**Product**

A hardtop garden gazebo with a double roof, curtains and mosquito netting, sold as a kit.

**Who and why**

- Home owners who want to eat outdoors in sun, light rain and mosquito season, without a building job.
- 5,000 kits a year.

**Room and use**

- Clear floor at least 2.8 x 2.2 m.
- Plot no larger than 4.2 x 3.5 m, roof included; height at most 3.6 m.
- A person 1.8 m tall walks in upright on any side, through a doorway at least 1.2 m wide with both cloths gathered.
- Curtains on all four sides. Netting on all four sides keeps mosquitoes out, and opens with one hand and 20 N at most.
- Daylight reaches the table with the curtains drawn.
- Hot air leaves at the top through at least 0.3 m² of opening.
- The table stays dry in steady rain, with no sealant applied on site.
- A lamp of up to 8 kg hangs under the ridge.

**Loads and place**

- Outdoors all year, on level lawn, deck or slab. The feet take standard 8 mm ground stakes.
- Owners are told to clear snow deeper than 50 mm. If nobody does, the roof still bears 0.6 kPa without lasting bend.
- Stands in 18 m/s wind on lawn with curtains and netting tied back.

**Delivery and building**

- No piece longer than 2.3 m; whole kit at most 220 kg.
- Four adults build it with hand tools and a ladder, with no cutting or drilling.

**Maker**

- A sheet-metal shop for garden structures.
- Forming tools must serve families of pieces, not one piece each.
- Welding is by hand, so at most one small welded item per kit.

---

## What the loads come to

I size the snow at 0.75 kPa, a quarter above the brief. On a roof of about 3.7 x 3.1 m that is 8.6 kN, or 2.2 kN per post. Wind at 18 m/s has a pressure of 0.5 x 1.225 x 18² = 198 Pa. It lifts the roof and pushes the frame sideways, so the corners must be stiff and the feet held down.

## One bay width for both roofs

Both roofs are hipped at 26° and divided into 602 mm bays. The long sides are one bay longer than the short ones, so the ridge is also one bay long. All full panels are then 580 wide, and the others are the same panel cut along the hips. One die can form all five shapes of the lower roof.

The posts stand 3,160 x 2,558 apart, inner face to inner face.

| Choice | Alternative | Why it loses |
|---|---|---|
| Eaves beams in halves, with a splice | One-piece beams | Even the smallest floor allowed needs a 2.8 m beam; the limit is 2.3 m |
| Cedar posts | Steel tube posts | Each post takes 22 screws and hooks; a tube would need 22 threaded inserts |
| Lower hips that end at a ring | Hips that run on to a lower ridge | The lower roof bars need a ring at their heads anyway; running on adds 765 mm per hip and a joint across the vent |
| Lower skin of 0.8 mm aluminium | 0.5 mm steel, or 4 mm polycarbonate | 3.9 or 4.8 kg/m² against 2.2; even steel adds 10 m² x (3.9 - 2.2) = 17 kg and takes the kit to 232, 12 too many |

The upper skin is white polycarbonate, because it has to let daylight in.

## How snow reaches the ground

The upper roof collects 2.2 kN. Four uprights on the hip lines hand it to the lower hips, so the slotted vent screens are only infill. Ten full lower bars add about 0.15 kN each at the ring. Each hip therefore takes (2.2 + 1.5)/4 = 0.93 kN at its head. The mitred bars rest on it lower down, which counts as about 0.1 kN more. Leaning at 19°, it pushes outward with 1.03/0.345 = 3.0 kN. The ring is pressed together and the beams act as ties.

**Hip saddle.** The thrust acts 46 mm above the post's connector and tries to tip the saddle outward. The inner screw stands 93 mm from the outer end, so it is pulled with 3.0 x 46/93 = 1.5 kN, ignoring the weight that helps. I estimate that end grain allows about 1.7 kN; a pull test in damp cedar has to confirm it.

**Beams.** A middle bar hands the beam 0.26 kN. Five such bars on 3,160 mm give 0.56 kNm. At the joint only the 2.5 mm splice carries: 0.55 kNm/6,800 mm³ = 81 MPa. The splice nests inside the beam, so floor and top flange bear on it as well as the bolts. The joint lies 30 mm off the middle, clear of the middle bar's bolt.

**Posts.** Two braces meet each post at the same height, each with three 8 x 80 coach screws. In a 115 mm post the 78 mm pilots end 14 mm short of each other. In a 100 mm post they would meet.

**Braces.** Eight 5 mm plates, 275 long, keep the corners square.

## Panels that slide in, and where water goes

Panels slide uphill in the grooves of the bars. A trim closes the lower edge, and a clip screwed to each bar's end laps two trims. The lower panels' 8 mm upturned edges hook 3 mm behind a lip on the bars, to hold them against suction; the wind test must show that they do. A 580 mm polycarbonate panel grows 0.065 x 0.58 x 60 = 2.3 mm over 60 °C; it has 4 mm of play across.

No seam needs sealant. Ridge cap laps hip caps, hip caps lap panels, and the vent band's skirt laps the lower roof. The upper bars' feet and the hips' wings are gutters for what gets past.

The band has 70 slots of 40 x 132 mm, or 0.37 m².

## Cloth on tracks

One aluminium track carries both cloths: curtain in the outer groove, netting in the inner. Acetal gliders run in it. A pin holds the first glider at the post; that one goes in from the track's end before the track is hung. The others go in at mid-side, where a 24 mm gap also lets them load once the tracks are up; a bolted stop then fills it, so none has to cross a joint.

## Pieces, materials and processes

| Pieces | Material | Process and what it asks |
|---|---|---|
| Posts | Cedar | Plane, saw, drill in a jig, oil |
| Bases, connectors, saddles, track stops | 3 mm S235 steel | Laser-cut, and bend all but the flat stops on the brake; one thickness, inner radius 3 |
| Ring corners, braces | 5 mm S235 steel | Laser-cut, then bend on the brake; holes near the brace's bend drilled afterwards |
| Beams, ring rails, screens, hip caps | Galvanised steel, 0.6 to 1.5 mm | Punch and roll-form; one constant section |
| Top rails | Galvanised tube, 1.2 mm | Saw and drill |
| Splices, uprights, covers, clips, corner caps | Galvanised steel, 1 to 2.5 mm | Laser-cut, then bend on the brake; the uprights' U punch, 34 wide, also serves the saddles |
| Lower panels | Aluminium 5052-H32, 0.8 mm | Blank, press in a shared die, trim; straight rib |
| Upper panels | Polycarbonate, 4 mm | Rout; plain outlines |
| Hips, bars, trims, tracks | Aluminium 6063-T6 | Extrude, saw, drill; open screw ports |
| Ridge connector | S235 steel | The one welded item |
| Ridge cap | Galvanised steel, 0.8 mm | Draw; shallow, rounded |
| Finial | Polypropylene | Blow-mould |
| Gliders | Acetal | Injection-mould |
| Ties, netting bands | Polyester | Cut from flat tape and cloth |
| Lamp hooks | C10C steel wire, 6 mm | Thread and bend |

Stamping would need a die for most of the brackets, so they are laser-cut and bent with the brake's shared tools, at more time per piece.

Bought: curtains, mesh, zips, M6 bolts in two lengths, nuts, rivet nuts, screws, sealing washers, eyelets, post hooks, pins and stakes. Rivet nuts are set at the factory, so nobody has to hold a nut inside a closed section.

## Building it

1. Screw bases, connectors and saddles to the posts.
2. Splice each beam on the ground, lift it, bolt it on and add its braces. Square the frame, screw the braces to the posts and drive the stakes.
3. Fit lower hips, ring and lower bars, then screens and top rails.
4. Fit upper hips, uprights, ridge connector and upper bars.
5. Close the upper roof, then fit ridge cap, finial and hooks.
6. Close the lower roof. The middle panels go in last, because the ladder stands in their bays.
7. Load the gliders, then hang tracks, netting and curtains.

## Check against the brief

| Target | Verdict |
|---|---|
| Floor 2.8 x 2.2 m | Met: 3,118 x 2,516 between the bases |
| Plot 4.2 x 3.5 m, height 3.6 m | Met: about 3,720 x 3,120, and 3,210 |
| 1.8 m person | Met: 2,000 under the track stop's bolt heads |
| Doorway 1.2 m | Met: 1,462 on the short sides, between gathered curtains |
| Mosquitoes kept out | Missed in part, see below |
| 20 N to open | To be tested |
| Curtains on four sides | Met: two halves of 1,650 for at most 3,160 |
| Daylight; dry table; years outdoors | To be tested |
| Vent 0.3 m² | Met without mesh: 0.37. Missed once it is meshed: 0.37 x 0.65 = 0.24, so the slots must grow |
| Lamp 8 kg | Met by calculation: at 100 N the hook sees 100 x 22/21.2 = 104 MPa, or about 120 with its curvature and the direct pull; even hot-rolled C10 yields only at about 180 |
| Snow 0.6 kPa | To be tested |
| Wind 18 m/s | Missed: the braces come close to yield at about 20 m/s, which leaves (20/18)² = 1.2 on the load instead of 1.5; to be tested once they are stronger |
| 2.3 m pieces | Met: the post is longest, 2,052 |
| 220 kg | Not shown: an estimated 215 kg leaves only 2%, and stronger braces and mesh come on top. Beams or brackets must get lighter if the weighed kit passes 220 |
| Hand tools, no drilling | Met on lawn: all holes in the kit are made. Missed on a deck or slab, which must be drilled for anchors. Whether four adults manage it needs a trial build |
| 8 mm stakes | Met: the holes are 10 mm |
| Shared forming tools | Missed in part: the lower panels share a die and the brackets share the brake's tools, but the ridge cap, the finial, the gliders, the eave trim and each of the two hip sections need tools of their own |
| One welded item | Met: the ridge connector |

Weak spots that I must work out, test or change:

- **Mass.** With the heavy corner brackets, splices and uprights, only 5 kg are left for stronger braces and mesh, and a whole kit must be weighed. The weight does help against lift.
- **Lower skin.** Aluminium costs more than steel, and its ribs are about half as stiff: 0.8 x 70 = 56 against 0.5 x 210 = 105. They need the snow test.
- **Netting.** It leaves 8 mm at the posts, 10 at the ground, 11 at the top and 16 above and below the zip. The vent slots and the gaps between post tops and roof have no mesh. Nor have the gaps between panels and beams, between panels and top rails, under the vent band's skirt and under the ridge cap.
- **Driven rain.** Rain slanting more than about 33° reaches the foot of the slots, and the ridge cap has openings at its ends. Both lie above the table, so the slots need hoods and the cap closed ends, unless the rain test leaves it dry.
- **Ring.** I estimate that it buckles at 1.4 times 0.75 kPa, so the rule to clear snow stands; the snow test must show that the ring bears 0.6 kPa without it.
- **Wind.** Weight and eight stakes, at an assumed 0.2 kN each, hold 3.7 kN down. Lift and tipping at 18 m/s are still to be worked out, and the stakes' hold measured in lawn; if it falls short, the feet need more or longer stakes. The braces come close to yield at about 20 m/s. With the netting shut, their lowest screws pass their working load at about 17.6 m/s, so both cloths must be tied back.
- **Mitred bars.** Each has one bolt; its head only lies on the hip's wing. Before release I must work out whether panels and hip cap keep it down in wind; if not, it needs a second bolt.

To do next; the model that follows has none of it yet, and its release waits for all three, and then for the sums and tests named above:

1. **Braces.** Strengthen plates and screws to stay below yield up to 18 x √1.5 = 22 m/s, the usual 1.5 on wind load. Sizes and added mass are to be worked out.
2. **Netting.** Lap the cloth at posts, ground, track and zip, and mesh the slots and all the other gaps named above. Mosquito mesh is only about 65% open, so the band needs some 0.3/0.65 = 0.46 m² of slots, to be set by the mesh that is bought.
3. **Questions to the buyer.** May the ridge cap, finial, gliders, eave trim and hips keep their own tools? May owners drill a deck or slab for anchors?

design.py (build123d, millimetres) builds the pieces and their assembly, and ends with product, the parts list, where each made piece names the folder of its shop programs. Part 1 of 2:

FILE: design.py
from collections import defaultdict
from functools import cache
from itertools import pairwise
from math import atan, cos, degrees, pi, radians, sin, sqrt, tan
from types import SimpleNamespace

from build123d import *


# Plan: distances outward are taken from the ridge line, or from the ridge's end on the short sides
RIDGE = 301  # half the ridge
BAY = 2 * RIDGE  # from roof bar to roof bar
OUT = 1394  # outer faces of the posts
BAND = 619  # vent band
HEIGHT = 3210
PITCH = 26
SNOW, LAMP = 8600, 100  # newtons on the roof (0.75 kPa) and on the ridge hook
SIN, COS, TAN = (f(radians(PITCH)) for f in (sin, cos, tan))
HIP_PITCH = degrees(atan(TAN / sqrt(2)))
BACKING = degrees(atan(sin(radians(HIP_PITCH))))  # fall of the roof to each side of a hip
MITRE = degrees(atan(COS))  # between hip and roof bar
SIN_M, COS_M, TAN_M = (f(radians(MITRE)) for f in (sin, cos, tan))

# Sheet gauges, and the play of pieces that are only slid in
THICK, PLATE, SHEET, THIN, SKIN, PLAY = 5, 3, 1.5, 1, 0.8, 0.8

# The two roofs. apex: height where the undersides of the bars would meet; eave, rail, head: down the slope from there;
# seat: the panels' undersides, above those of the bars; heat: more room at the panels' upper edges
RAIL_W, RING = 50, 700
LOWER = SimpleNamespace(apex=2780, eave=1720, rail=RING, head=RING - RAIL_W / 2 + SHEET + PLAY, hip_head=765, cap_head=886, seat=1.5, panel=0.8, groove=8.5, heat=1)
UPPER = SimpleNamespace(apex=3015, eave=795, rail=675, head=24.5, hip_head=55, cap_head=55, seat=3.5, panel=4, groove=4.6, heat=2.5)

# M6 bolts in rivet nuts, and screws
M6, BOLT_HOLE, SHORT_BOLT, LONG_BOLT, BOLT_THREAD = 6, 7, 20, 35, 18
NUT_HOLE, NUT_HEAD, NUT_L, NUT_PLAIN = 9.1, 0.6, 13.9, 7.4  # the hole is 9 once it is painted
SEAL, SEAL_T, SEAL_HOLE = 16, 1.5, 6.2  # sealing washer under each bolt that is rained on
SCREW, SCREW_LENGTH, SCREW_HOLE, PILOT = 4.8, 32, 5.5, 3.2  # bases to the posts
LAG, LAG_LENGTH, LAG_HOLE, LAG_PILOT, LAG_DEPTH, LAG_PITCH = 8, 80, 9, 5.6, 78, 3.6  # coach screws: connectors, saddles and braces to the posts
TAPPER, TAPPER_LENGTH, TAPPER_HOLE, PORT = 5.5, 19, 6, 4.3  # into screw ports

# Posts
POST, POST_TOP, POST_EDGE = 115, 2055, 3
INNER, POST_MID = OUT - POST, OUT - POST / 2
BASE, TAB_W, TAB_H, TAB_SCREW, TAB_PLAY = 157, 26, 46, 37, 0.5  # the screws stand 7 d above the post's end
STAKE_AT, STAKE_HOLE = 67, 10  # two holes of each base take stakes; all four take anchors on a deck or slab
STAKE, STAKE_L, STAKE_HEAD, STAKE_HEAD_H = 8, 180, 16, 3
EAR_L, EAR_H, EAR_BOLTS, EAR_BOLT_Z, WING = 90, 42, (20, 72), 2034, 45  # post connector
SADDLE_ENDS, SADDLE_SCREWS = (-48, 60), (-22, 45)  # from the post's middle toward the ridge; the inner screw holds the saddle down against the hip's thrust
SADDLE_BOLT, SADDLE_BOLT_Z, SADDLE_PLAY = 16, -23, 0.4
TOP_SCREWS = [(-25, -22), (22, 25)]

# Beams and braces
BEAM_OUT, BEAM_Z, BEAM_W, BEAM_SEAT, BEAM_LIP = OUT - 10, 2012, 70, 50, 12  # section
BEAM_BOLT = 1512  # down the slope, where the roof bars are bolted on
JOINT, SPLICE_L, SPLICE_T, SPLICE_LEG, SPLICE_TOP, SPLICE_PLAY = 30, 600, 2.5, 40, 18, 0.4
SPLICE_Z, SPLICE_BOLTS = 2058, (-275, -30, 30, 275)
BRACE_L, BRACE_H, BRACE_TIP, BRACE_FLANGE, BRACE_FIX = 275, 142, 14, 34, 20
BRACE_TAB, BRACE_BOLTS, BRACE_SCREWS = 15, (115, 260), (44, 84, 124)
BRACE_SLOT, BRACE_SLOTS, BRACE_EYE, BRACE_RIM = 18, (34, 70, 106, 142), 180, 20

# Roof bars, hips and rails
WALL, BAR_WALL = 1.5, 1.2
BAR_W, BAR_H, BAR_FOOT, BAR_NECK, BAR_TOP, BAR_CORE, BAR_LIP, PORT_Z = 36, 18, 40, 18, 20, 9.4, 3.5, 12.5
HIP_W, HIP_UP, HIP_DOWN, HIP_WING, HIP_RIB, HIP_PORT_Z = 32, 22, 35, 37, 24, -6
HIP_GAP, JACK_GAP = HIP_W / 2 + PLAY, HIP_RIB + WALL + PLAY  # from the hip line to mitred panels, and bars
RAIL_H, RAIL_END, RAIL_LIP, UPSTAND, TOP_RAIL_WALL = 25, 78, 9, 14, 1.2
CORNER_W, CORNER_STEM, CORNER_HIP_BOLTS, CORNER_RAIL_BOLTS = 46, (-35, 60), (-18, 35), (98, 133)

# Roof skin
PANEL_PLAY = 2  # each side, for heat and for the play of the bars' bolts
PANEL_W, PANEL_FOOT = BAY - BAR_NECK - 2 * PANEL_PLAY, BAR_WALL + 0.5
RIB_H, RIB_FOOT, RIB_TOP = 15, 34, 18
UPTURN = 8  # the lower panels' edges, inside the bars
TRIM_L, SHORT_TRIM_L, TRIM_D, TRIM_GAP, DRIP = 556, 329, 15, 0.7, 16
DRAIN, DRAINS = 12, (45, 150, 255)  # in the eave trim, each side of the rib
CLIP_W, CLIP_LIP = 64, 8
CAP_T, CAP_TOP, CAP_W, CAP_SHOULDER, CAP_NOTCH, CAP_NOTCH_Z, CAP_BOLT = 0.6, 30, 80, 12, 68, 8.5, 230
NOSE, NOSE_WING = 45, 26  # corner cap: half its width, and its wings

# Vent band
SLOT_W, SLOT_PITCH, SLOT_Z, SLOT_COUNT = 40, 81, (2518, 2650), (21, 14)
SKIRT, SCREEN_FLANGE, SCREEN_BOLTS = 730, 42, (-100, 400)
COVER_W, COVER_Z, COVER_BOLT, COVER_BOLT_Z = 66, (2510, 2662), 34, 2600
UPRIGHT_OUT, UPRIGHT_D, UPRIGHT_T, UPRIGHT_WEB = 755, 40, 2, (2541, 2707)  # on the hip line, behind each cover
UPRIGHT_BOLT, UPRIGHT_BOLT_Z, UPRIGHT_END = 8, (10, SADDLE_BOLT_Z), 12  # into the lower and the upper hip

# Ridge
TUBE_W, TUBE_H, TUBE_TOP, SLEEVE, SLEEVE_HOLE = 40, 80, 22, 10, 10.2
HUB_BOLTS, HUB_TONGUE, LEDGE_BOLT = (95, 130), 32, 58
LID_R, LID_FLAT, LID_SHOULDER, LID_END, LID_NOTCH, LID_LIP, LID_FILLET = 84, 58, 7, -2, -18, -30, 4
FINIAL_H = HEIGHT - UPPER.apex - TUBE_TOP - SKIN - SEAL_T
FINIAL_BASE, FINIAL_NECK, FINIAL_BULB, FINIAL_WALL = (52, 8), (24, 52), (63, 103), 2  # radius, height
HOOK_R, HOOK_SHANK, HOOK_THREAD, HOOK_GRIP, HOOK_TIP = 22, 125, 110, 18, 10
KNEE, KNEE_R, HOOK_BOW = 35, 10, 190
SMALL_HOOK_R, SMALL_HOOK_SHANK, SMALL_HOOK_THREAD, SMALL_HOOK_AT = 15, 42, 28, 220

# Tracks and gliders
TRACK_OUT, TRACK_Z, TRACK_H, TRACK_BOLTS, TRACK_END = 1328, BEAM_Z - NUT_HEAD, 6.5, 4, 60
TRACK_GAP = 2  # from the post, which shuts the gliders in
GATE, STOP_W, STOP_TONGUE = 24, 23, 17  # gliders are loaded through the gap between two tracks, which a stop then fills
GROOVE_AT, GROOVE_W, GROOVE_SLOT = 20, 12, 5
GLIDER_L, GLIDER_W, GLIDER_H, GLIDER_T, GLIDER_B, GLIDER_R, GLIDER_DROP = 20, 11.4, 3.5, 4, 5, 11, 16
GLIDER_Z = TRACK_Z - TRACK_H + BAR_WALL
PIN, PIN_L, PIN_WALL = 2, 16, 0.4  # ISO 8752

# Curtains and netting
CLOTH, TAPE, EYE, EYE_RIM = 0.6, 0.8, 8, 11
EYELET, EYELET_HOLE, EYELET_T = 14, 8.5, 0.4
CLOTH_TOP = GLIDER_Z - GLIDER_DROP - GLIDER_R + GLIDER_T + EYE_RIM
CLOTH_EDGE, HEM_Z = 8, 10  # off the post, off the ground
CURTAIN_CLOTH = 1650  # width when spread out
CURTAIN_GLIDERS, CURTAIN_W, FOLDS, FOLD_STEPS, SCALLOP, WAIST_Z, WAIST, WAIST_DEPTH = 7, 540, 3.5, 14, 45, 800, 34, 4
# The tied-back curtain, row by row: height, width, depth of the folds
DRAPE = [(HEM_Z, 500, 70), (170, 495, 64), (300, 462, 56), (430, 395, 46), (550, 305, 35), (670, 185, 21), (WAIST_Z - 20, WAIST, WAIST_DEPTH),
         (WAIST_Z + 20, WAIST, WAIST_DEPTH), (950, 160, 18), (1100, 275, 30), (1250, 370, 38), (1400, 445, 42), (1550, 498, 42), (1700, 528, 36),
         (1850, CURTAIN_W, 24), (CLOTH_TOP - 30, CURTAIN_W, 0), (CLOTH_TOP, CURTAIN_W, 0)]
TIE_W, TIE_LAP, TIE_EYE, TIE_FOOT, TIE_HOOK = 28, 22, 34, 48, 3
NET_TIE_L, NET_TIE_Z = 400, 980
POST_HOOK, POST_HOOK_R, POST_HOOK_L, POST_HOOK_TIP, POST_HOOK_PILOT, POST_HOOK_Z = 3, 7, 20, 3, 2, (120, 720, 1340)
NET_GLIDERS, HEADING, HEM, EDGE_BAND, SEAM = 6, 45, 60, 50, 8
NET_EASE, NET_FLAT = 60, 25  # each half is cut so much wider than it hangs; it lies flat beside its eyes
BAND_EYE = 33  # from the outer edge of a band
BAND_AT = CLOTH_EDGE + BAND_EYE
PIN_AT = BAND_AT + GLIDER_L / 2 + PIN  # a pin across each groove keeps the first glider, and the cloth's edge, at the post
DIAMOND, STRAND = 276, 5
ZIP_L, ZIP_W, ZIP_TEETH, ZIP_T, ZIP_GAP, ZIP_STOP, SLIDER_L = 1880, 15, 3, 2, 0.6, 5, 20  # No. 5 zip
ZIP_TRAVEL = ZIP_L - 2 * ZIP_STOP - SLIDER_L

UP = (Align.CENTER, Align.CENTER, Align.MIN)
DOWN = (Align.CENTER, Align.CENTER, Align.MAX)
ZIP_EDGE = (Align.MAX, Align.CENTER, Align.CENTER)
FLIP = Rot(180, 0, 0)
FACET = Rot(0, BACKING, 0)  # the roof beside a hip, in the hip's frame


# Places. A side's frame has x along its eave and -y outward; a corner's frame is that, moved to the ridge's end.
def side(k):
    return Rot(0, 0, 90 * k) * Pos(0, -RIDGE * (k % 2))


def half(k):
    return 0 if k % 2 else RIDGE


def corner(k):
    return side(k) * Pos(half(k), 0)


def slope(roof, x, down, lift=0):
    return Pos(0, 0, roof.apex) * Rot(PITCH, 0, 0) * Pos(x, -down, lift)


def hip(roof, down, lift=0):
    return Pos(0, 0, roof.apex) * Rot(0, 0, 45) * Rot(HIP_PITCH, 0, 0) * Pos(0, -down, lift)


def hip_down(out, lift):
    """How far down a hip that point lies which is so far out along the diagonal and so far above the hip line."""
    return (out - lift * sin(radians(HIP_PITCH))) / cos(radians(HIP_PITCH))


def hip_foot(roof):
    return roof.eave / COS_M - NOSE * TAN_M


def by_hip(off, lift):
    """In a hip's section, the point so far down the roof beside it and so far above the bars' undersides."""
    p = (FACET * Pos(off, 0, lift)).position
    return p.X, p.Z


def hip_cut(roof, x, hand, gap):
    """The mitre along a hip, for a piece whose origin is on the eave, x past the ridge's end."""
    return Plane((hand * (roof.eave * COS - gap / COS_M - x), 0, 0), z_dir=(-hand * COS_M, -SIN_M, 0))


def nose_cut(roof, x, hand):
    """The cut across a panel's tip, behind the corner cap."""
    return Plane((hand * (roof.eave * COS - NOSE / COS_M - x), 0.7, 0), z_dir=(-hand * SIN_M, COS_M, 0))


def bars(k, count):
    """Where the bars of a side stand: so many to each side, and on the long sides one in the middle."""
    return sorted({hand * (half(k) + BAY * (n - 0.5)) for n in range(count + 1) for hand in (-1, 1)})


def roof_z(roof, out, lift=0):
    return roof.apex - out * TAN + lift / COS


def mirrored(points):
    return [*[(-x, y) for x, y in points[::-1]], *points]


def strip(corners, t):
    """Section of a folded sheet that lies left of a line of corners; the inner radii are one thickness."""
    near = [Vector(c) for c in corners]
    left = [Vector(0, 0, 1).cross(b - a).normalized() for a, b in pairwise(near)]
    far = [p + (a + b) * (t / (1 + a.dot(b))) for p, a, b in zip(near, left[:1] + left, left + left[-1:])]
    with BuildSketch() as section:
        Polygon(*near, *far[::-1], align=None)
        for p, q, a, b in zip(near[1:], far[1:], left, left[1:]):
            for point, radius in zip((q, p) if a.cross(b).Z > 0 else (p, q), (t, 2 * t)):
                fillet(section.vertices().sort_by_distance(point)[0], radius)
    return section.sketch


def screw_port():
    """The bore for a tapping screw, open downward."""
    with BuildSketch() as port:
        Circle(PORT / 2)
        Polygon((0, 0), (-PORT * tan(pi / 6), -PORT), (PORT * tan(pi / 6), -PORT), align=None)
    return port.sketch


# Posts. Their frame is a corner's, moved to the post's middle: one beam leaves toward -x, the other toward +y.
def post_face(hand, along, out, z):
    """A place on the way of one of the two beams, with z pointing outward through the beam."""
    turn = Rot(0, 0, 0 if hand > 0 else 90)
    return turn * Pos(-hand * (POST / 2 + along), POST_MID - out, z) * Rot(90, 0, 0)


TAB_FIX = [Rot(0, 0, a) * Pos(0, -POST / 2, TAB_SCREW) * Rot(90, 0, 0) for a in range(0, 360, 90)]
SADDLE_FIX = [Rot(0, 0, 45) * Pos(0, y) for y in SADDLE_SCREWS]
TOP_FIX = [Pos(x, y) for x, y in TOP_SCREWS]
BRACE_OUT = BEAM_OUT + NUT_HEAD + THICK
NET_OUT, CURTAIN_OUT = TRACK_OUT - GROOVE_AT, TRACK_OUT + GROOVE_AT
BRACE_POST_FIX = [post_face(h, 0, BRACE_OUT - BRACE_FIX, BEAM_Z - z) * Rot(0, -90 * h, 0) for h in (1, -1) for z in BRACE_SCREWS]
HOOK_SEATS = [(CURTAIN_OUT + TIE_EYE, WAIST_Z + (EYE - POST_HOOK) / 2), *[(NET_OUT, z) for z in POST_HOOK_Z]]
HOOK_FIX = [post_face(h, 0, out, z) * Rot(0, -90 * h, 0) for h in (1, -1) for out, z in HOOK_SEATS]
STAKE_FIX = [Pos(way * STAKE_AT, -way * STAKE_AT) for way in (-1, 1)]
LAG_FIX = BRACE_POST_FIX + [Pos(0, 0, POST_TOP) * p for p in SADDLE_FIX + TOP_FIX]
EAR_NUTS = [post_face(h, a, BEAM_OUT - SHEET - NUT_HEAD, EAR_BOLT_Z - POST_TOP) for h in (1, -1) for a in EAR_BOLTS]


def make_post():
    with BuildPart() as post:
        with BuildSketch(Plane.XY.offset(PLATE)):
            RectangleRounded(POST, POST, POST_EDGE)
        extrude(amount=POST_TOP - PLATE)
        with Locations(TAB_FIX):
            Hole(PILOT / 2, SCREW_LENGTH + 2)
        with Locations(HOOK_FIX):
            Hole(POST_HOOK_PILOT / 2, POST_HOOK_L + 2)
        with Locations(LAG_FIX):
            Hole(LAG_PILOT / 2, LAG_DEPTH)
    return post.part


def make_post_base():
    inside = POST / 2 + TAB_PLAY
    root = inside + 2 * PLATE
    with BuildPart() as tab:
        with BuildSketch(Plane.XZ):
            add(strip([(inside, TAB_H), (inside, 0), (root + 2 * PLATE, 0)], PLATE))
        extrude(amount=TAB_W / 2, both=True)
        fillet(tab.edges().filter_by(Axis.X).group_by(Axis.Z)[-1], TAB_W / 3)
    with BuildPart() as base:
        with BuildSketch():
            RectangleRounded(BASE, BASE, 2 * PLATE)
            with PolarLocations(0, 2, angular_range=180):  # the tabs are cut from under the post, whose end drains through the cross
                RectangleRounded(2 * root + 4, TAB_W + 8, 1.5, mode=Mode.SUBTRACT)
            with GridLocations(2 * STAKE_AT, 2 * STAKE_AT, 2, 2):
                Circle(STAKE_HOLE / 2, mode=Mode.SUBTRACT)
        extrude(amount=PLATE)
        with PolarLocations(0, 4):
            add(tab.part)
        with Locations(TAB_FIX):
            Hole(SCREW_HOLE / 2, 2 * PLATE)
    return base.part


def make_post_connector():
    web = BEAM_OUT - SHEET - NUT_HEAD - POST_MID
    edge, end = web - 2 * PLATE, POST / 2 + EAR_L
    with BuildPart() as ear:
        with BuildSketch(Plane.YZ.offset(-end)):
            add(strip([(-edge + PLATE, PLATE), (-web, PLATE), (-web, PLATE - EAR_H)], PLATE))
        extrude(amount=EAR_L - 2)
        fillet(ear.edges().filter_by(Axis.Y).group_by(Axis.Z)[0], PLATE)
    with BuildPart() as connector:
        with BuildSketch() as plan:
            Polygon((-end, -edge), (edge, -edge), (edge, end), (edge - WING, end), (-end, WING - edge), align=None)
            fillet(plan.vertices().sort_by_distance((0, 0))[0], 4 * PLATE)
        extrude(amount=PLATE)
        add(ear.part)
        mirror(ear.part, Plane((0, 0, 0), z_dir=(1, 1, 0)))
        with Locations(EAR_NUTS):
            Hole(NUT_HOLE / 2, 2 * PLATE)
        with Locations(SADDLE_FIX + TOP_FIX):
            Hole(LAG_HOLE / 2, 2 * PLATE)
    return connector.part


def cheek_nuts(stagger, lift):
    """One in each side of a hip."""
    return [Pos(h * HIP_W / 2, h * stagger, lift) * Rot(0, 90 * h, 0) for h in (1, -1)]


SADDLE_AT = Pos(POST_MID, -POST_MID, POST_TOP + PLATE) * Rot(0, 0, 45)
SADDLE_DOWN = hip_down(POST_MID * sqrt(2), SADDLE_BOLT_Z)
SADDLE_NUTS = cheek_nuts(SADDLE_BOLT, SADDLE_BOLT_Z)


def make_hip_saddle():
    seat = SADDLE_AT.inverse() * hip(LOWER, SADDLE_DOWN)
    cheek = HIP_W / 2 + NUT_HEAD + SADDLE_PLAY + PLATE
    with BuildPart() as saddle:
        with BuildSketch(Plane.XZ.offset(-SADDLE_ENDS[1])):
            add(strip(mirrored([(cheek, 0), (cheek, POST)]), PLATE))
        extrude(amount=SADDLE_ENDS[1] - SADDLE_ENDS[0])
        split(bisect_by=Plane(seat).offset(SADDLE_BOLT_Z + 11), keep=Keep.BOTTOM)
        fillet(saddle.edges().filter_by(Axis.X).filter_by_position(Axis.Z, 4 * PLATE, POST), 2 * PLATE)
        with Locations([seat * p for p in SADDLE_NUTS]):
            Hole(BOLT_HOLE / 2, 2 * PLATE)
        with Locations([(0, y) for y in SADDLE_SCREWS]):
            Hole(LAG_HOLE / 2, 2 * PLATE)
    return saddle.part


# Beams. Their origin is at the middle of the side, on the lower outer edge.
BEAM_AT = Pos(0, -BEAM_OUT, BEAM_Z)
SPLICE_NUTS = [Pos(x, 0) * Rot(90, 0, 0) for x in SPLICE_BOLTS]
SPLICE_AT = Pos(JOINT, SHEET + NUT_HEAD - BEAM_OUT, SPLICE_Z)


def track_length(k):
    return half(k) + INNER - TRACK_GAP


def track_bolts(k):
    return [TRACK_END + (track_length(k) - 2 * TRACK_END) * n / (TRACK_BOLTS - 1) for n in range(TRACK_BOLTS)]


def beam_nuts(k, hand):
    """Those for the track, the two for the brace, then those for the roof bars."""
    under = [Pos(hand * x, BEAM_OUT - TRACK_OUT) * FLIP for x in track_bolts(k)]
    web = [Pos(hand * (half(k) + INNER - x), 0, EAR_BOLT_Z - BEAM_Z) * Rot(90, 0, 0) for x in BRACE_BOLTS]
    return under + web + [BEAM_AT.inverse() * slope(LOWER, x, BEAM_BOLT, -NUT_HEAD) for x in bars(k, 2) if hand * (x - JOINT) > 0]

def make_beam(k, hand):
    end = half(k) + INNER
    web = roof_z(LOWER, BEAM_OUT, -NUT_HEAD) - BEAM_Z
    top = Vector(BEAM_SEAT * COS, web + BEAM_SEAT * SIN)
    bolts = [(hand * (end - x), 0, EAR_BOLT_Z - BEAM_Z) for x in EAR_BOLTS]
    bolts += [(JOINT + x, 0, SPLICE_Z - BEAM_Z) for x in SPLICE_BOLTS if hand * x > 0]
    with BuildPart() as beam:
        with BuildSketch(Plane.YZ.offset(JOINT)):
            add(strip([top + Vector(SIN, -COS) * BEAM_LIP, top, (0, web), (0, 0), (BEAM_W, 0), (BEAM_W, BEAM_LIP)], SHEET))
        extrude(amount=hand * (end - 1) - JOINT)
        with Locations(beam_nuts(k, hand)):
            Hole(NUT_HOLE / 2, 2 * SHEET)
        with Locations([Pos(p) * Rot(90, 0, 0) for p in bolts]):
            Hole(BOLT_HOLE / 2, 2 * SHEET)
    return beam.part


def make_beam_splice():
    """Nests in the beam, so that floor and top flange bear on it; its top is short, to pass the middle bar's nut."""
    floor = BEAM_Z + SHEET + SPLICE_PLAY - SPLICE_Z
    top = Vector(0, roof_z(LOWER, BEAM_OUT - SHEET - NUT_HEAD, -NUT_HEAD - SHEET - SPLICE_PLAY) - SPLICE_Z)
    with BuildPart() as splice:
        with BuildSketch(Plane.YZ):
            add(strip([top + Vector(COS, SIN) * SPLICE_TOP, top, (0, floor), (SPLICE_LEG, floor)], SPLICE_T))
        extrude(amount=SPLICE_L / 2, both=True)
        with Locations(SPLICE_NUTS):
            Hole(NUT_HOLE / 2, 2 * SPLICE_T)
    return splice.part


BRACE_FLANGE_FIX = [Pos(0, BRACE_FIX, -z) * Rot(0, 90, 0) for z in BRACE_SCREWS]

def make_brace(hand):
    """Its tab lies on the beam's web, so that the bolts work in shear. Origin between post and beam; the left one reaches toward +x."""
    root, fall, bolt_z = 2 * THICK, (BRACE_H - BRACE_TIP) / BRACE_L, EAR_BOLT_Z - BEAM_Z
    tab, top = BRACE_BOLTS[0] - BRACE_TAB, bolt_z + BRACE_TAB
    with BuildPart() as brace:
        with BuildSketch(Plane.XZ) as web:
            Polygon((root, -PLATE), (root, -BRACE_H), (BRACE_L, -BRACE_TIP), (BRACE_L, top), (tab, top), (tab, -PLATE), align=None)
            fillet(web.vertices().filter_by_position(Axis.X, tab - 1, BRACE_L + 1), 2 * PLATE)
            for x in BRACE_SLOTS:
                length = BRACE_H - fall * x - 2 * BRACE_RIM
                with Locations((x, -BRACE_RIM - length / 2)):
                    SlotOverall(length, BRACE_SLOT, rotation=90, mode=Mode.SUBTRACT)
            with Locations((BRACE_EYE, -BRACE_RIM - PLATE)):
                Circle(BRACE_SLOT / 2, mode=Mode.SUBTRACT)
            with Locations([(x, bolt_z) for x in BRACE_BOLTS]):
                Circle(BOLT_HOLE / 2, mode=Mode.SUBTRACT)
        extrude(amount=-THICK)
        with BuildSketch(Plane.XY.offset(-PLATE)):
            add(strip([(0, BRACE_FLANGE), (0, 0), (root + 1, 0)], THICK))
        extrude(amount=2 * PLATE - BRACE_H)
        fillet(brace.edges().filter_by(Axis.X).group_by(Axis.Y)[-1], 2 * PLATE)
        with Locations(BRACE_FLANGE_FIX):
            Hole(LAG_HOLE / 2, root)
    return brace.part if hand < 0 else brace.part.mirror(Plane.YZ)


# Hips. Their origin is on the hip line at the eave end, with y up the hip.
def hip_section(roof):
    """A rib on each wing carries the panels' edges, and keeps what is blown under the cap in a gutter."""
    with BuildSketch() as section:
        with Locations((0, (HIP_UP - HIP_DOWN) / 2)):
            RectangleRounded(HIP_W, HIP_UP + HIP_DOWN, 2)
        wing = [(WALL, 0), (HIP_RIB, 0), (HIP_RIB, roof.seat), (HIP_RIB + WALL, roof.seat), (HIP_RIB + WALL, 0), (HIP_WING, 0), (HIP_WING, -WALL), (WALL, -WALL)]
        Polygon(*mirrored([by_hip(*p) for p in wing]), align=None)
        with Locations((0, (HIP_UP - HIP_DOWN) / 2)):
            RectangleRounded(HIP_W - 2 * WALL, HIP_UP + HIP_DOWN - 2 * WALL, 0.5, mode=Mode.SUBTRACT)
        with Locations((0, HIP_PORT_Z)):
            with Locations((0, (PORT + WALL) / 2)):
                Rectangle(HIP_W, WALL)
            Circle(PORT / 2 + WALL)
            add(screw_port(), mode=Mode.SUBTRACT)
    return section.sketch


def cap_bolts(roof):
    return [CAP_BOLT, hip_foot(roof) - roof.cap_head - CAP_BOLT]


def upright_nuts(roof):
    """Measured from the apex, along the hip."""
    lift = UPRIGHT_BOLT_Z[roof is UPPER]
    return [Pos(0, -hip_down(UPRIGHT_OUT, lift)) * p for p in cheek_nuts(UPRIGHT_BOLT, lift)]


def hip_nuts(roof):
    """Two each: for the cap, the upright, the ring corner, and the saddle or ridge."""
    foot = hip_foot(roof)
    top = [Pos(0, y, HIP_UP) for y in cap_bolts(roof)] + [Pos(0, foot) * p for p in upright_nuts(roof)]
    ring = [Pos(0, foot - roof.rail / COS_M + y, -HIP_DOWN) * FLIP for y in CORNER_HIP_BOLTS]
    if roof is LOWER:
        return top + ring + [Pos(0, foot - SADDLE_DOWN) * p for p in SADDLE_NUTS]
    return top + ring + [Pos(0, foot - y, -HIP_DOWN) * FLIP for y in HUB_BOLTS]


def make_hip(roof):
    with BuildPart() as rafter:
        with BuildSketch(Plane.XZ):
            add(hip_section(roof))
        extrude(amount=roof.hip_head - hip_foot(roof))
        with Locations(hip_nuts(roof)):
            Hole(NUT_HOLE / 2, 2 * WALL)
    return rafter.part


def make_hip_cap(roof):
    lip = (roof.seat + roof.panel + 0.5) / cos(radians(BACKING)) - CAP_W / 2 * tan(radians(BACKING))
    crossings = (2, 3, 4) if roof is LOWER else (1,)  # half bays from the ridge's end to the ribs and bars that pass under it
    off = (CAP_W / 2 - BAR_H / 2 * sin(radians(BACKING))) / cos(radians(BACKING))
    with BuildPart() as cap:
        with BuildSketch(Plane.XZ):
            add(strip(mirrored([(CAP_TOP / 2, HIP_UP + NUT_HEAD), (CAP_W / 2, CAP_SHOULDER), (CAP_W / 2, lip)]), CAP_T))
        extrude(amount=roof.cap_head - hip_foot(roof))
        with BuildSketch(Plane.YZ):
            with Locations([(y, CAP_NOTCH_Z) for y in (0, *[hip_foot(roof) - n * RIDGE / SIN_M - off / TAN_M for n in crossings])]):
                Rectangle(CAP_NOTCH, CAP_W, align=(Align.CENTER, Align.MAX))
        extrude(amount=CAP_W, both=True, mode=Mode.SUBTRACT)
        with Locations([(0, y, HIP_UP) for y in cap_bolts(roof)]):
            Hole(BOLT_HOLE / 2, PLATE)
    return cap.part


def make_corner_cap():
    with BuildPart() as wing:
        with BuildSketch(Plane(FACET).offset(-CLIP_LIP)):
            add(strip([(NOSE + NOSE_WING * COS_M, NOSE_WING * SIN_M), (NOSE, 0), (NOSE - 5, 0)], THIN))
        extrude(amount=CLIP_LIP + BAR_H)
    with BuildPart() as cap:
        with BuildSketch(Plane.XZ) as face:
            Polygon(*mirrored([(CAP_TOP / 2, HIP_UP + 5), by_hip(NOSE - 1, BAR_H + 9), by_hip(NOSE - 1, -DRIP), (HIP_W / 2 + 2, -HIP_DOWN - 2)]), align=None)
            fillet(face.vertices(), 3)
            with Locations((0, HIP_PORT_Z)):
                Circle(TAPPER_HOLE / 2, mode=Mode.SUBTRACT)
        extrude(amount=THIN)
        add(wing.part)
        mirror(wing.part, Plane.YZ)
    return cap.part


# Rings. A rail's origin is at its middle, in the plane of the bars' undersides.
RAIL_UNDER = -RAIL_H - NUT_HEAD
CORNER_FIX = [p * Pos(t, 0, RAIL_UNDER) * FLIP for p in (FACET * Rot(0, 0, MITRE), Rot(0, -BACKING, 0) * Rot(0, 0, 180 - MITRE)) for t in CORNER_RAIL_BOLTS]


def screen_bolts(k):
    return [hand * (half(k) + x) for x in SCREEN_BOLTS if half(k) + x > 0 for hand in (-1, 1)]


def rail_length(roof, k):
    return 2 * (half(k) + roof.rail * COS - RAIL_END)


def rail_nuts(roof, k):
    under = [hand * (half(k) + roof.rail * COS - t) for hand in (-1, 1) for t in CORNER_RAIL_BOLTS]
    under += screen_bolts(k) if roof is UPPER else []
    return [Pos(x, 0, -NUT_HEAD) for x in bars(k, 1)] + [Pos(x, 0, RAIL_UNDER) * FLIP for x in under]


def make_ring_rail(k):
    """Its upstand stops the lower panels."""
    y = RAIL_W / 2
    with BuildPart() as rail:
        with BuildSketch(Plane.YZ):
            add(strip([(y - SHEET, UPSTAND), (y - SHEET, -NUT_HEAD), (-y, -NUT_HEAD), (-y, RAIL_UNDER), (y, RAIL_UNDER), (y, RAIL_UNDER + RAIL_LIP)], SHEET))
        extrude(amount=rail_length(LOWER, k) / 2, both=True)
        with Locations(rail_nuts(LOWER, k)):
            Hole(NUT_HOLE / 2, 2 * SHEET)
    return rail.part


def make_top_rail(k):
    with BuildPart() as rail:
        with BuildSketch(Plane.YZ):
            with Locations((0, RAIL_UNDER + RAIL_H / 2)):
                RectangleRounded(RAIL_W, RAIL_H, 2 * TOP_RAIL_WALL)
            offset(amount=-TOP_RAIL_WALL, mode=Mode.SUBTRACT)
        extrude(amount=rail_length(UPPER, k) / 2, both=True)
        with Locations(rail_nuts(UPPER, k)):
            Hole(NUT_HOLE / 2, 2 * SHEET)
    return rail.part


def make_ring_corner():
    """Lies under a hip, with an arm under each rail; origin on the hip line where the rails' middles meet."""
    top, seat = -HIP_DOWN - NUT_HEAD, RAIL_UNDER - NUT_HEAD
    knee = (seat / cos(radians(BACKING)) - top) / tan(radians(BACKING))
    root = (knee - seat * sin(radians(BACKING))) / cos(radians(BACKING)) + THICK
    y0, y1 = (root * TAN_M + way * CORNER_W / 2 / COS_M for way in (-1, 1))
    tips = [Vector(CORNER_RAIL_BOLTS[-1] + 14, way * CORNER_W / 2).rotate(Axis.Z, MITRE) for way in (-1, 1)]
    with BuildPart() as arm:
        with BuildSketch(Plane(FACET).offset(seat)) as plan:
            Polygon((root, y0), *tips, (root, y1), align=None)
            fillet(plan.vertices().sort_by(Axis.X)[-2:], 2 * THICK)
        extrude(amount=-THICK)
    with BuildPart() as plate:
        with BuildSketch(Plane.XZ.offset(-y1)):
            add(strip(mirrored([(knee, top), by_hip(root, seat)])[::-1], THICK))
        extrude(amount=y1 - y0)
        with BuildSketch(Plane.XY.offset(top)):
            with Locations((0, sum(CORNER_STEM) / 2)):
                RectangleRounded(CORNER_W, CORNER_STEM[1] - CORNER_STEM[0], 2 * THICK)
        extrude(amount=-THICK)
        add(arm.part)
        mirror(arm.part, Plane.YZ)
        with Locations([*CORNER_FIX, *[Pos(0, y, top) for y in CORNER_HIP_BOLTS]]):
            Hole(BOLT_HOLE / 2, 2 * THICK)
    return plate.part


# Vent band. A screen's origin is at the middle of its side, on the outer face, at the height of the cover's bolts.
SCREEN_AT = Pos(0, -BAND, COVER_BOLT_Z)


def screen_nuts(k):
    return [Pos(hand * (half(k) + BAND - COVER_BOLT), 0) * Rot(90, 0, 0) for hand in (-1, 1)]


def make_screen(k):
    here, end = SCREEN_AT.inverse(), half(k) + BAND
    top = Vector(0, roof_z(UPPER, BAND, RAIL_UNDER - NUT_HEAD) - COVER_BOLT_Z)
    foot = Vector(0, roof_z(LOWER, BAND, BAR_H + THIN) - COVER_BOLT_Z)
    edge = (here * slope(LOWER, 0, SKIRT, BAR_H + THIN)).position
    clear = CAP_W / 2 / COS_M  # from the hip line to the skirt's mitre
    with BuildPart() as screen:
        with BuildSketch(Plane.YZ):
            add(strip([top + Vector(COS, SIN) * SCREEN_FLANGE, top, foot, (edge.Y, edge.Z)], THIN))
        extrude(amount=end - 10)
        with BuildSketch(Plane(here * slope(LOWER, half(k), 0, BAR_H - 5))):
            Polygon(*[(s * COS - clear, -s) for s in (SKIRT + 5, LOWER.head + 4)], (2 * BAND, -LOWER.head - 4), align=None)
        extrude(amount=5 + THIN, mode=Mode.SUBTRACT)
        with BuildSketch(Plane.XZ.offset(4)):  # room for the hip cap below, and for the ring corner above
            with Locations((half(k) + (LOWER.head + 4) * COS - clear, foot.Y + 36)):
                Rectangle(BAND, POST, align=(Align.MIN, Align.MAX))
            with Locations((half(k) + UPPER.rail * COS - CORNER_RAIL_BOLTS[-1] - 20, COVER_Z[1] - COVER_BOLT_Z)):
                Rectangle(BAND, POST, align=Align.MIN)
        extrude(amount=-POST, mode=Mode.SUBTRACT)
        mirror(about=Plane.YZ)
        with BuildSketch(Plane.XZ):
            with Locations((0, sum(SLOT_Z) / 2 - COVER_BOLT_Z)):
                with GridLocations(SLOT_PITCH, 0, SLOT_COUNT[k % 2], 1):
                    RectangleRounded(SLOT_W, SLOT_Z[1] - SLOT_Z[0], 2)
        extrude(amount=-THIN, mode=Mode.SUBTRACT)
        with Locations(screen_nuts(k)):
            Hole(NUT_HOLE / 2, PLATE)
        with Locations([here * slope(LOWER, x, LOWER.rail, BAR_H) for x in bars(k, 1)] + [here * slope(UPPER, x, UPPER.rail, RAIL_UNDER) for x in screen_bolts(k)]):
            Hole(BOLT_HOLE / 2, PLATE)
    return screen.part


def make_corner_cover():
    face = NUT_HEAD + THIN
    with BuildPart() as cover:
        with BuildSketch(Plane.XY.offset(COVER_Z[0] - COVER_BOLT_Z)):
            add(strip([(face - COVER_W, -face), (face, -face), (face, COVER_W - face)], THIN))
        extrude(amount=COVER_Z[1] - COVER_Z[0])
        with Locations(Pos(-COVER_BOLT, 0) * Rot(90, 0, 0), Pos(0, COVER_BOLT) * Rot(0, 90, 0)):
            Hole(BOLT_HOLE / 2, PLATE)
    return cover.part


UPRIGHT_AT = Rot(0, 0, 45) * Pos(0, -UPRIGHT_OUT, COVER_BOLT_Z)


def make_upright():
    """A channel with forked ends, which stands the upper hip on the lower one; y points to the ridge."""
    here, cheek = UPRIGHT_AT.inverse(), HIP_W / 2 + NUT_HEAD + SADDLE_PLAY + UPRIGHT_T
    with BuildPart() as upright:
        with BuildSketch():
            add(strip(mirrored([(cheek, -UPRIGHT_D / 2), (cheek, UPRIGHT_D / 2)]), UPRIGHT_T))
        extrude(amount=UPPER.apex - LOWER.apex, both=True)
        split(bisect_by=Plane(here * hip(LOWER, 0, UPRIGHT_BOLT_Z[0] - UPRIGHT_END)))
        split(bisect_by=Plane(here * hip(UPPER, 0, UPRIGHT_BOLT_Z[1] + UPRIGHT_END)), keep=Keep.BOTTOM)
        with BuildSketch(Plane.YZ):
            with Locations([(2 * UPRIGHT_T + 1 - UPRIGHT_D, z - COVER_BOLT_Z + way * POST / 2) for z, way in zip(UPRIGHT_WEB, (-1, 1))]):
                Rectangle(UPRIGHT_D, POST)
        extrude(amount=cheek, both=True, mode=Mode.SUBTRACT)
        fillet(upright.edges().filter_by(Axis.X).filter_by(lambda e: e.length < 2 * UPRIGHT_T and e.center().Y > 0), 2 * UPRIGHT_T)
        with Locations([here * hip(roof, 0) * p for roof in (LOWER, UPPER) for p in upright_nuts(roof)]):
            Hole(BOLT_HOLE / 2, 2 * UPRIGHT_T)
    return upright.part


# Roof bars, panels and trims. Their origin is on the eave, with y up the slope; hand is -1 left, 1 right.
def bar_section(roof):
    """On the lower roof a lip hooks over the panels' upturned edges; on the upper one the foot is a gutter under them."""
    neck, shoulder, foot, hood = BAR_NECK / 2, roof.seat + roof.groove, BAR_FOOT / 2, BAR_W / 2
    if roof is LOWER:
        groove = [(foot, WALL), (neck, WALL), (neck, shoulder), (hood - BAR_WALL, shoulder), (hood - BAR_WALL, shoulder - BAR_LIP), (hood, shoulder - BAR_LIP)]
    else:
        groove = [(foot, roof.seat), (foot - BAR_WALL, roof.seat), (foot - BAR_WALL, WALL), (neck, WALL), (neck, shoulder), (hood, shoulder)]
    with BuildSketch() as section:
        Polygon(*mirrored([(foot, 0), *groove, (hood, shoulder + 2), (BAR_TOP / 2, BAR_H)]), align=None)
        fillet(section.vertices(), 0.4)
        Polygon(*mirrored([(neck - BAR_WALL, WALL), (neck - BAR_WALL, shoulder + BAR_WALL), (hood - 2 * BAR_WALL, shoulder + BAR_WALL),
                           (BAR_TOP / 2 - BAR_WALL, BAR_H - WALL)]), align=None, mode=Mode.SUBTRACT)
        Rectangle(BAR_CORE, BAR_H, align=(Align.CENTER, Align.MIN))  # two webs carry the squeeze of the bolts
        with Locations((0, WALL)):
            Rectangle(BAR_CORE - 2 * BAR_WALL, PORT_Z - PORT / 2 - BAR_WALL - WALL, align=(Align.CENTER, Align.MIN), mode=Mode.SUBTRACT)
        with Locations((0, PORT_Z)):
            add(screw_port(), mode=Mode.SUBTRACT)
    return section.sketch


def bar_bolts(roof, hand):
    down = [BEAM_BOLT, LOWER.rail] if roof is LOWER else [UPPER.rail, LEDGE_BOLT]
    return [Pos(0, roof.eave - s, BAR_H) for s in (down[:1] if hand else down)]


def jack_at(roof):
    return RIDGE + BAY * (roof is LOWER)


def make_bar(roof, hand=0):
    with BuildPart() as bar:
        with BuildSketch(Plane.XZ):
            add(bar_section(roof))
        extrude(amount=roof.head - roof.eave)
        if hand:
            split(bisect_by=hip_cut(roof, jack_at(roof), hand, JACK_GAP))
        with Locations(bar_bolts(roof, hand)):
            Hole(BOLT_HOLE / 2, BAR_H)
    return bar.part


def panel_section(*edge):
    corners = [(RIB_TOP / 2, RIB_H), (RIB_FOOT / 2, 0), (PANEL_W / 2, 0), *edge]
    return strip(mirrored([(x, LOWER.seat + z) for x, z in corners]), LOWER.panel)


def make_lower_panel(bay=0, hand=0):
    with BuildPart() as panel:
        with BuildSketch(Plane.XZ.offset(-PANEL_FOOT)):
            add(panel_section((PANEL_W / 2, UPTURN)))
        extrude(amount=LOWER.head + LOWER.heat + PANEL_FOOT - LOWER.eave)
        if hand:
            split(bisect_by=hip_cut(LOWER, bay * BAY, hand, HIP_GAP + LOWER.heat))
            split(bisect_by=nose_cut(LOWER, bay * BAY, hand))
    return panel.part


def upper_panel_outline(bay, hands):
    with BuildSketch() as outline:
        with Locations((0, PANEL_FOOT)):
            Rectangle(PANEL_W, UPPER.eave - UPPER.head - UPPER.heat - PANEL_FOOT, align=(Align.CENTER, Align.MIN))
        for hand in hands:
            split(bisect_by=hip_cut(UPPER, bay * BAY, hand, HIP_GAP + UPPER.heat))
            split(bisect_by=nose_cut(UPPER, bay * BAY, hand))
        fillet(outline.vertices(), 3)
    return outline.sketch


def make_upper_panel(bay, hands):
    with BuildPart() as panel:
        with BuildSketch(Plane.XY.offset(UPPER.seat)):
            add(upper_panel_outline(bay, hands))
        extrude(amount=UPPER.panel)
    return panel.part


def trim_section(roof):
    """A U that hangs on the ribs of the lower panels; an F with a drip leg on the upper ones."""
    floor, mouth = roof.seat - TRIM_GAP, (RIB_H if roof is LOWER else 0) + roof.panel + TRIM_GAP
    with BuildSketch() as section:
        with Locations((0, floor - BAR_WALL)):
            Rectangle(TRIM_D if roof is LOWER else 12, mouth + 2 * BAR_WALL, align=Align.MIN)
        with Locations((BAR_WALL, floor)):
            Rectangle(TRIM_D, mouth, align=Align.MIN, mode=Mode.SUBTRACT)
        if roof is UPPER:
            with Locations((0, floor)):
                Rectangle(BAR_WALL, DRIP, align=(Align.MIN, Align.MAX))
        fillet(section.vertices(), 0.4)
    return section.sketch


DRAIN_FIX = [Pos(way * x, 0, LOWER.seat + DRAIN / 2) * Rot(90, 0, 0) for x in DRAINS for way in (-1, 1)]  # they reach below the pan


def make_trim(roof, length=TRIM_L):
    with BuildPart() as trim:
        with BuildSketch(Plane.YZ):
            add(trim_section(roof))
        extrude(amount=length / 2, both=True)
        if roof is LOWER:
            with Locations(DRAIN_FIX):
                Hole(DRAIN / 2, 2 * BAR_WALL)
    return trim.part


def make_clip():
    top, bottom = BAR_H + 1.4 + THIN, -3
    with BuildPart() as clip:
        with BuildSketch(Plane.YZ):
            add(strip([(CLIP_LIP, top), (-THIN, top), (-THIN, bottom)], THIN))
        extrude(amount=CLIP_W / 2, both=True)
        fillet(clip.edges().filter_by(Axis.Y).group_by(Axis.Z)[0] + clip.edges().filter_by(Axis.Z).group_by(Axis.Y)[-1], 2)
        with Locations(Pos(0, 0, PORT_Z) * Rot(90, 0, 0)):
            Hole(TAPPER_HOLE / 2, PLATE)
    return clip.part


# Ridge. Origins are at the upper roof's apex; the hub's is at the ridge's end.
APEX = Pos(0, 0, UPPER.apex)
TUBE_UNDER = TUBE_TOP - TUBE_H
TUBE_NUTS = [Pos(x, 0, TUBE_UNDER) * FLIP for x in (-SMALL_HOOK_AT, SMALL_HOOK_AT)]
LEDGE_NUT = APEX.inverse() * slope(UPPER, 0, LEDGE_BOLT, -NUT_HEAD)


def make_ridge_tube():
    with BuildPart() as tube:
        with BuildSketch(Plane.YZ):
            with Locations((0, TUBE_TOP - TUBE_H / 2)):
                RectangleRounded(TUBE_W, TUBE_H, 2 * SHEET)
            offset(amount=-SHEET, mode=Mode.SUBTRACT)
        extrude(amount=RIDGE, both=True)
        Hole(SLEEVE_HOLE / 2)
        with Locations(TUBE_NUTS):
            Hole(NUT_HOLE / 2, 2 * SHEET)
    return tube.part


def make_ridge_sleeve():
    """Keeps the hook's nut from crushing the tube."""
    with BuildPart() as sleeve:
        with BuildSketch(Plane.XY.offset(TUBE_UNDER)):
            Circle(SLEEVE / 2)
            Circle(SLEEVE / 2 - SHEET, mode=Mode.SUBTRACT)
        extrude(amount=TUBE_H)
    return sleeve.part

def make_ridge_hub():
    under = [(Rot(0, 0, -45) * APEX.inverse() * hip(UPPER, y, -HIP_DOWN - NUT_HEAD)) for y in (*HUB_BOLTS, HUB_BOLTS[-1] + 14)]
    tip = under[-1].position
    knee = tip.Y + (TUBE_UNDER - tip.Z) / tan(radians(HIP_PITCH))
    with BuildPart() as tongue:
        with BuildSketch(Plane.YZ):
            add(strip([(0, TUBE_UNDER), (knee, TUBE_UNDER), (tip.Y, tip.Z)], PLATE))
        extrude(amount=HUB_TONGUE / 2, both=True)
        with Locations(under[:2]):
            Hole(BOLT_HOLE / 2, 2 * PLATE)
    with BuildPart() as hub:
        with BuildSketch(Plane.XY.offset(TUBE_UNDER)):
            Circle(-knee - 2 * PLATE)
        extrude(amount=-PLATE)
        with Locations(Rot(0, 0, 45), Rot(0, 0, 135)):
            add(tongue.part)
    return hub.part


def make_ridge_ledge():
    wall = TUBE_W / 2 + SHEET
    tip = (LEDGE_NUT * Pos(0, -20)).position
    with BuildPart() as ledge:
        with BuildSketch(Plane.YZ):
            add(strip([(-wall, TUBE_TOP - 8), (-wall, roof_z(UPPER, wall, -NUT_HEAD) - UPPER.apex), (tip.Y, tip.Z)], SHEET))
        extrude(amount=BAR_FOOT / 2, both=True)
        with Locations(LEDGE_NUT):
            Hole(NUT_HOLE / 2, 2 * SHEET)
    return ledge.part


def lid_body(bottom):
    """The room under the ridge cap."""
    with BuildPart() as body:
        with BuildSketch(Plane.XY.offset(bottom)):
            SlotCenterToCenter(2 * RIDGE, 2 * LID_R)
        extrude(amount=TUBE_TOP - bottom)
        top = body.faces().sort_by(Axis.Z)[-1]
        chamfer(top.edges(), LID_R - LID_FLAT, TUBE_TOP - LID_SHOULDER, reference=top)
        fillet([e for e in body.edges().filter_by(Plane.XY) if e.center().Z > bottom + 1], LID_FILLET)
    return body.part

def make_ridge_cap():
    with BuildPart() as cap:
        add(lid_body(LID_LIP))
        offset(amount=SKIN, openings=cap.faces().sort_by(Axis.Z)[0])
        with BuildSketch(Plane.XZ):  # the skirt is cut away over the hips and the middle bars
            with Locations((0, LID_NOTCH)):
                Rectangle(BAR_FOOT, POST, align=(Align.CENTER, Align.MAX))
            with Locations([(x * (RIDGE + LID_R / 2), LID_END) for x in (-1, 1)]):
                Rectangle(LID_R + 20, POST, align=(Align.CENTER, Align.MAX))
        extrude(amount=POST, both=True, mode=Mode.SUBTRACT)
        Hole(BOLT_HOLE / 2)
    return cap.part


def finial_body(inset=0):
    (foot, rim), (neck, neck_z), (bulb, bulb_z) = FINIAL_BASE, FINIAL_NECK, FINIAL_BULB
    corners = [(0, 0), (foot, 0), (foot, rim + 10), (neck - 8, neck_z), (bulb + 22, bulb_z - 6), (0, FINIAL_H - NUT_HEAD)]
    with BuildPart() as body:
        with BuildSketch(Plane.XZ) as outline:
            with BuildLine():
                FilletPolyline(*corners, radius=[5, 14, 16, 36])
                mirror(about=Plane.YZ)
            make_face()
            offset(amount=-inset)
            split(bisect_by=Plane.YZ)
        revolve()
    return body.part


def make_finial():
    with BuildPart() as finial:
        add(finial_body())
        add(finial_body(FINIAL_WALL), mode=Mode.SUBTRACT)
        Hole(NUT_HOLE / 2, 2 * FINIAL_WALL)
    return finial.part


def hook_neck(radius):
    """The slanted length that brings the bow's middle under the shank."""
    return ((radius + KNEE_R) * cos(radians(KNEE)) - KNEE_R) / sin(radians(KNEE))


def make_hook(radius, shank, wire=M6, tip=HOOK_TIP):
    """Origin at the tip of its thread."""
    with BuildPart() as hook:
        with BuildLine(Plane.XZ):
            stem = Line((0, 0), (0, -shank))
            knee = JernArc(stem @ 1, stem % 1, KNEE_R, KNEE)
            neck = PolarLine(knee @ 1, hook_neck(radius), direction=knee % 1)
            bow = JernArc(neck @ 1, neck % 1, radius, -HOOK_BOW)
            PolarLine(bow @ 1, tip, direction=bow % 1)
        with BuildSketch():
            Circle(wire / 2)
        sweep()
    return hook.part


# Tracks: the outer groove takes the curtain, the inner one the netting.
GROOVE_H = TRACK_H - 2 * BAR_WALL


def track_section():
    with BuildSketch() as section:
        Rectangle(2 * GROOVE_AT, BAR_WALL, align=(Align.CENTER, Align.MAX))
        with Locations((-GROOVE_AT, -TRACK_H / 2), (GROOVE_AT, -TRACK_H / 2)):
            RectangleRounded(GROOVE_W + 2 * BAR_WALL, TRACK_H, 1)
            Rectangle(GROOVE_W, GROOVE_H, mode=Mode.SUBTRACT)
            Rectangle(GROOVE_SLOT, TRACK_H, align=(Align.CENTER, Align.MAX), mode=Mode.SUBTRACT)
    return section.sketch


def track_pins(k):
    x, y = track_length(k) + TRACK_GAP - PIN_AT, GROOVE_AT + GROOVE_W / 2 + BAR_WALL
    return [Pos(x, way * y, -TRACK_H / 2) * Rot(-90 * way, 0, 0) for way in (-1, 1)]


def make_track(k):
    with BuildPart() as track:
        with BuildSketch(Plane.YZ.offset(GATE / 2)):
            add(track_section())
        extrude(amount=track_length(k) - GATE / 2)
        with Locations([(x, 0) for x in track_bolts(k)]):
            Hole(BOLT_HOLE / 2)
        with Locations(track_pins(k)):
            Hole(PIN / 2, PIN_L)
    return track.part


def make_track_stop():
    """Shuts both grooves of two tracks at the middle of a side, and is held by their first bolts."""
    with BuildPart() as stop:
        with BuildSketch() as cross:
            Rectangle(STOP_W, 2 * GROOVE_AT + GROOVE_W)
            Rectangle(2 * TRACK_END + 1.5 * STOP_TONGUE, STOP_TONGUE)
            fillet(cross.vertices(), PLATE / 2)
            with GridLocations(2 * TRACK_END, 0, 2, 1):
                Circle(BOLT_HOLE / 2, mode=Mode.SUBTRACT)
        extrude(amount=PLATE)
    return stop.part


def make_glider():
    """Origin under the head, with z along the track and y up."""
    with BuildPart() as glider:
        with BuildSketch():
            with Locations((0, -GLIDER_DROP)):
                Circle(GLIDER_R)
                Circle(GLIDER_R - GLIDER_T, mode=Mode.SUBTRACT)
                Rectangle(2 * GLIDER_R, 2.5, rotation=150, align=(Align.MIN, Align.CENTER), mode=Mode.SUBTRACT)
            with Locations((0, 1)):
                Rectangle(GROOVE_SLOT - 1, GLIDER_DROP - GLIDER_R + 2, align=(Align.CENTER, Align.MAX))
        extrude(amount=GLIDER_B / 2, both=True)
        with BuildSketch():
            RectangleRounded(GLIDER_W, GLIDER_H, 0.6, align=(Align.CENTER, Align.MIN))
        extrude(amount=GLIDER_L / 2, both=True, taper=0.6)
    return glider.part


# Cloth. A curtain's origin is on the ground at the post's side, under its groove; the left one reaches toward +x.
CURTAIN_EYES = [BAND_AT + (CURTAIN_W - BAND_AT - SEAM) * n / (CURTAIN_GLIDERS - 1) for n in range(CURTAIN_GLIDERS)]
EYE_Z = CLOTH_TOP - EYE_RIM - sqrt(EYE ** 2 - GLIDER_B ** 2) / 2


def drape():
    """The curtain's outer face, as rows of points; the hem rises between the folds."""
    steps, rows = round(FOLDS * FOLD_STEPS), []
    for z, width, depth in DRAPE:
        waves = [sin(pi * n / FOLD_STEPS) ** 2 for n in range(steps + 1)]
        rows.append([Vector(CLOTH_EDGE + width * n / steps, -depth * w, z + SCALLOP * (1 - w) * (z == HEM_Z)) for n, w in enumerate(waves)])
    return rows


def cloth(rows, thickness):
    """A sheet through rows of points, thickened toward +y; in small facets"""
    t = Vector(0, thickness, 0)
    front = [f for a, b in pairwise(rows) for n in range(1, len(a)) for f in ((a[n - 1], a[n], b[n]), (a[n - 1], b[n], b[n - 1]))]
    rims = [(p, q, q + t, p + t) for line in (rows[0], rows[-1], [r[0] for r in rows], [r[-1] for r in rows]) for p, q in pairwise(line)]
    return Solid(Shell([Face(Wire.make_polygon(f)) for f in (*front, *[[p + t for p in f] for f in front], *rims)]))


@cache
def make_curtain(hand):
    if hand > 0:
        return make_curtain(-1).mirror(Plane.YZ)
    with BuildPart() as curtain:
        add(cloth(drape(), CLOTH), clean=False)
        with BuildSketch(Plane.XZ):
            with Locations([(x, EYE_Z) for x in CURTAIN_EYES]):
                Circle(EYE / 2)
        extrude(amount=2 * CLOTH, both=True, mode=Mode.SUBTRACT, clean=False)
    return curtain.part


TIE_REACH = CLOTH_EDGE + WAIST + 6


def make_tie():
    """Hook-and-loop tape round the curtain's waist. One end hangs by its eyelet on the post; the other sticks on it, and peels off by hand."""
    back, front, lap = CURTAIN_OUT - NET_OUT - TAPE / 2, -WAIST_DEPTH - TAPE, EYELET_T + 2 * TAPE + 0.1
    with BuildPart() as tie:
        with BuildSketch():
            add(strip([(lap, -TIE_LAP), (lap, front), (TIE_REACH, front), (TIE_REACH, back), (EYELET_T, back), (EYELET_T, -TIE_FOOT)], TAPE))
        extrude(amount=TIE_W / 2, both=True)
        with Locations(Pos(0, -TIE_EYE) * Rot(0, 90, 0)):
            Hole(EYELET_HOLE / 2, PLATE)
    return tie.part


def make_net_tie():
    """Hook-and-loop tape, sewn by its upper end to the band at the post. It hangs until it is wrapped round the opened netting."""
    with BuildPart() as tie:
        Box(TIE_W, NET_TIE_L, TAPE)
    return tie.part


def net_width(k):
    return half(k) + INNER


def mesh_width(k):
    return net_width(k) - 2 * (CLOTH_EDGE + EDGE_BAND - SEAM)


def net_eyes(k):
    last = net_width(k) - BAND_AT
    return [BAND_AT + (last - BAND_AT) * n / (NET_GLIDERS - 1) for n in range(NET_GLIDERS)]


SIDE_EYE = (KNEE_R + POST_HOOK_R) * sin(radians(KNEE)) + hook_neck(POST_HOOK_R) * cos(radians(KNEE)) + POST_HOOK_R + (EYE - POST_HOOK) / 2 - 0.1  # from the post


def make_net_band(hooks=()):
    """Binds an upright edge of the netting; the one at the post has eyes for its hooks. It lies flat, with y up."""
    with BuildPart() as band:
        with BuildSketch():
            with Locations((-BAND_EYE, HEM_Z)):
                Rectangle(EDGE_BAND, CLOTH_TOP - HEM_Z, align=Align.MIN)
            with Locations((0, EYE_Z), *[(SIDE_EYE - BAND_AT, z) for z in hooks]):
                Circle(EYELET_HOLE / 2, mode=Mode.SUBTRACT)
        extrude(amount=TAPE / 2, both=True)
    return band.part
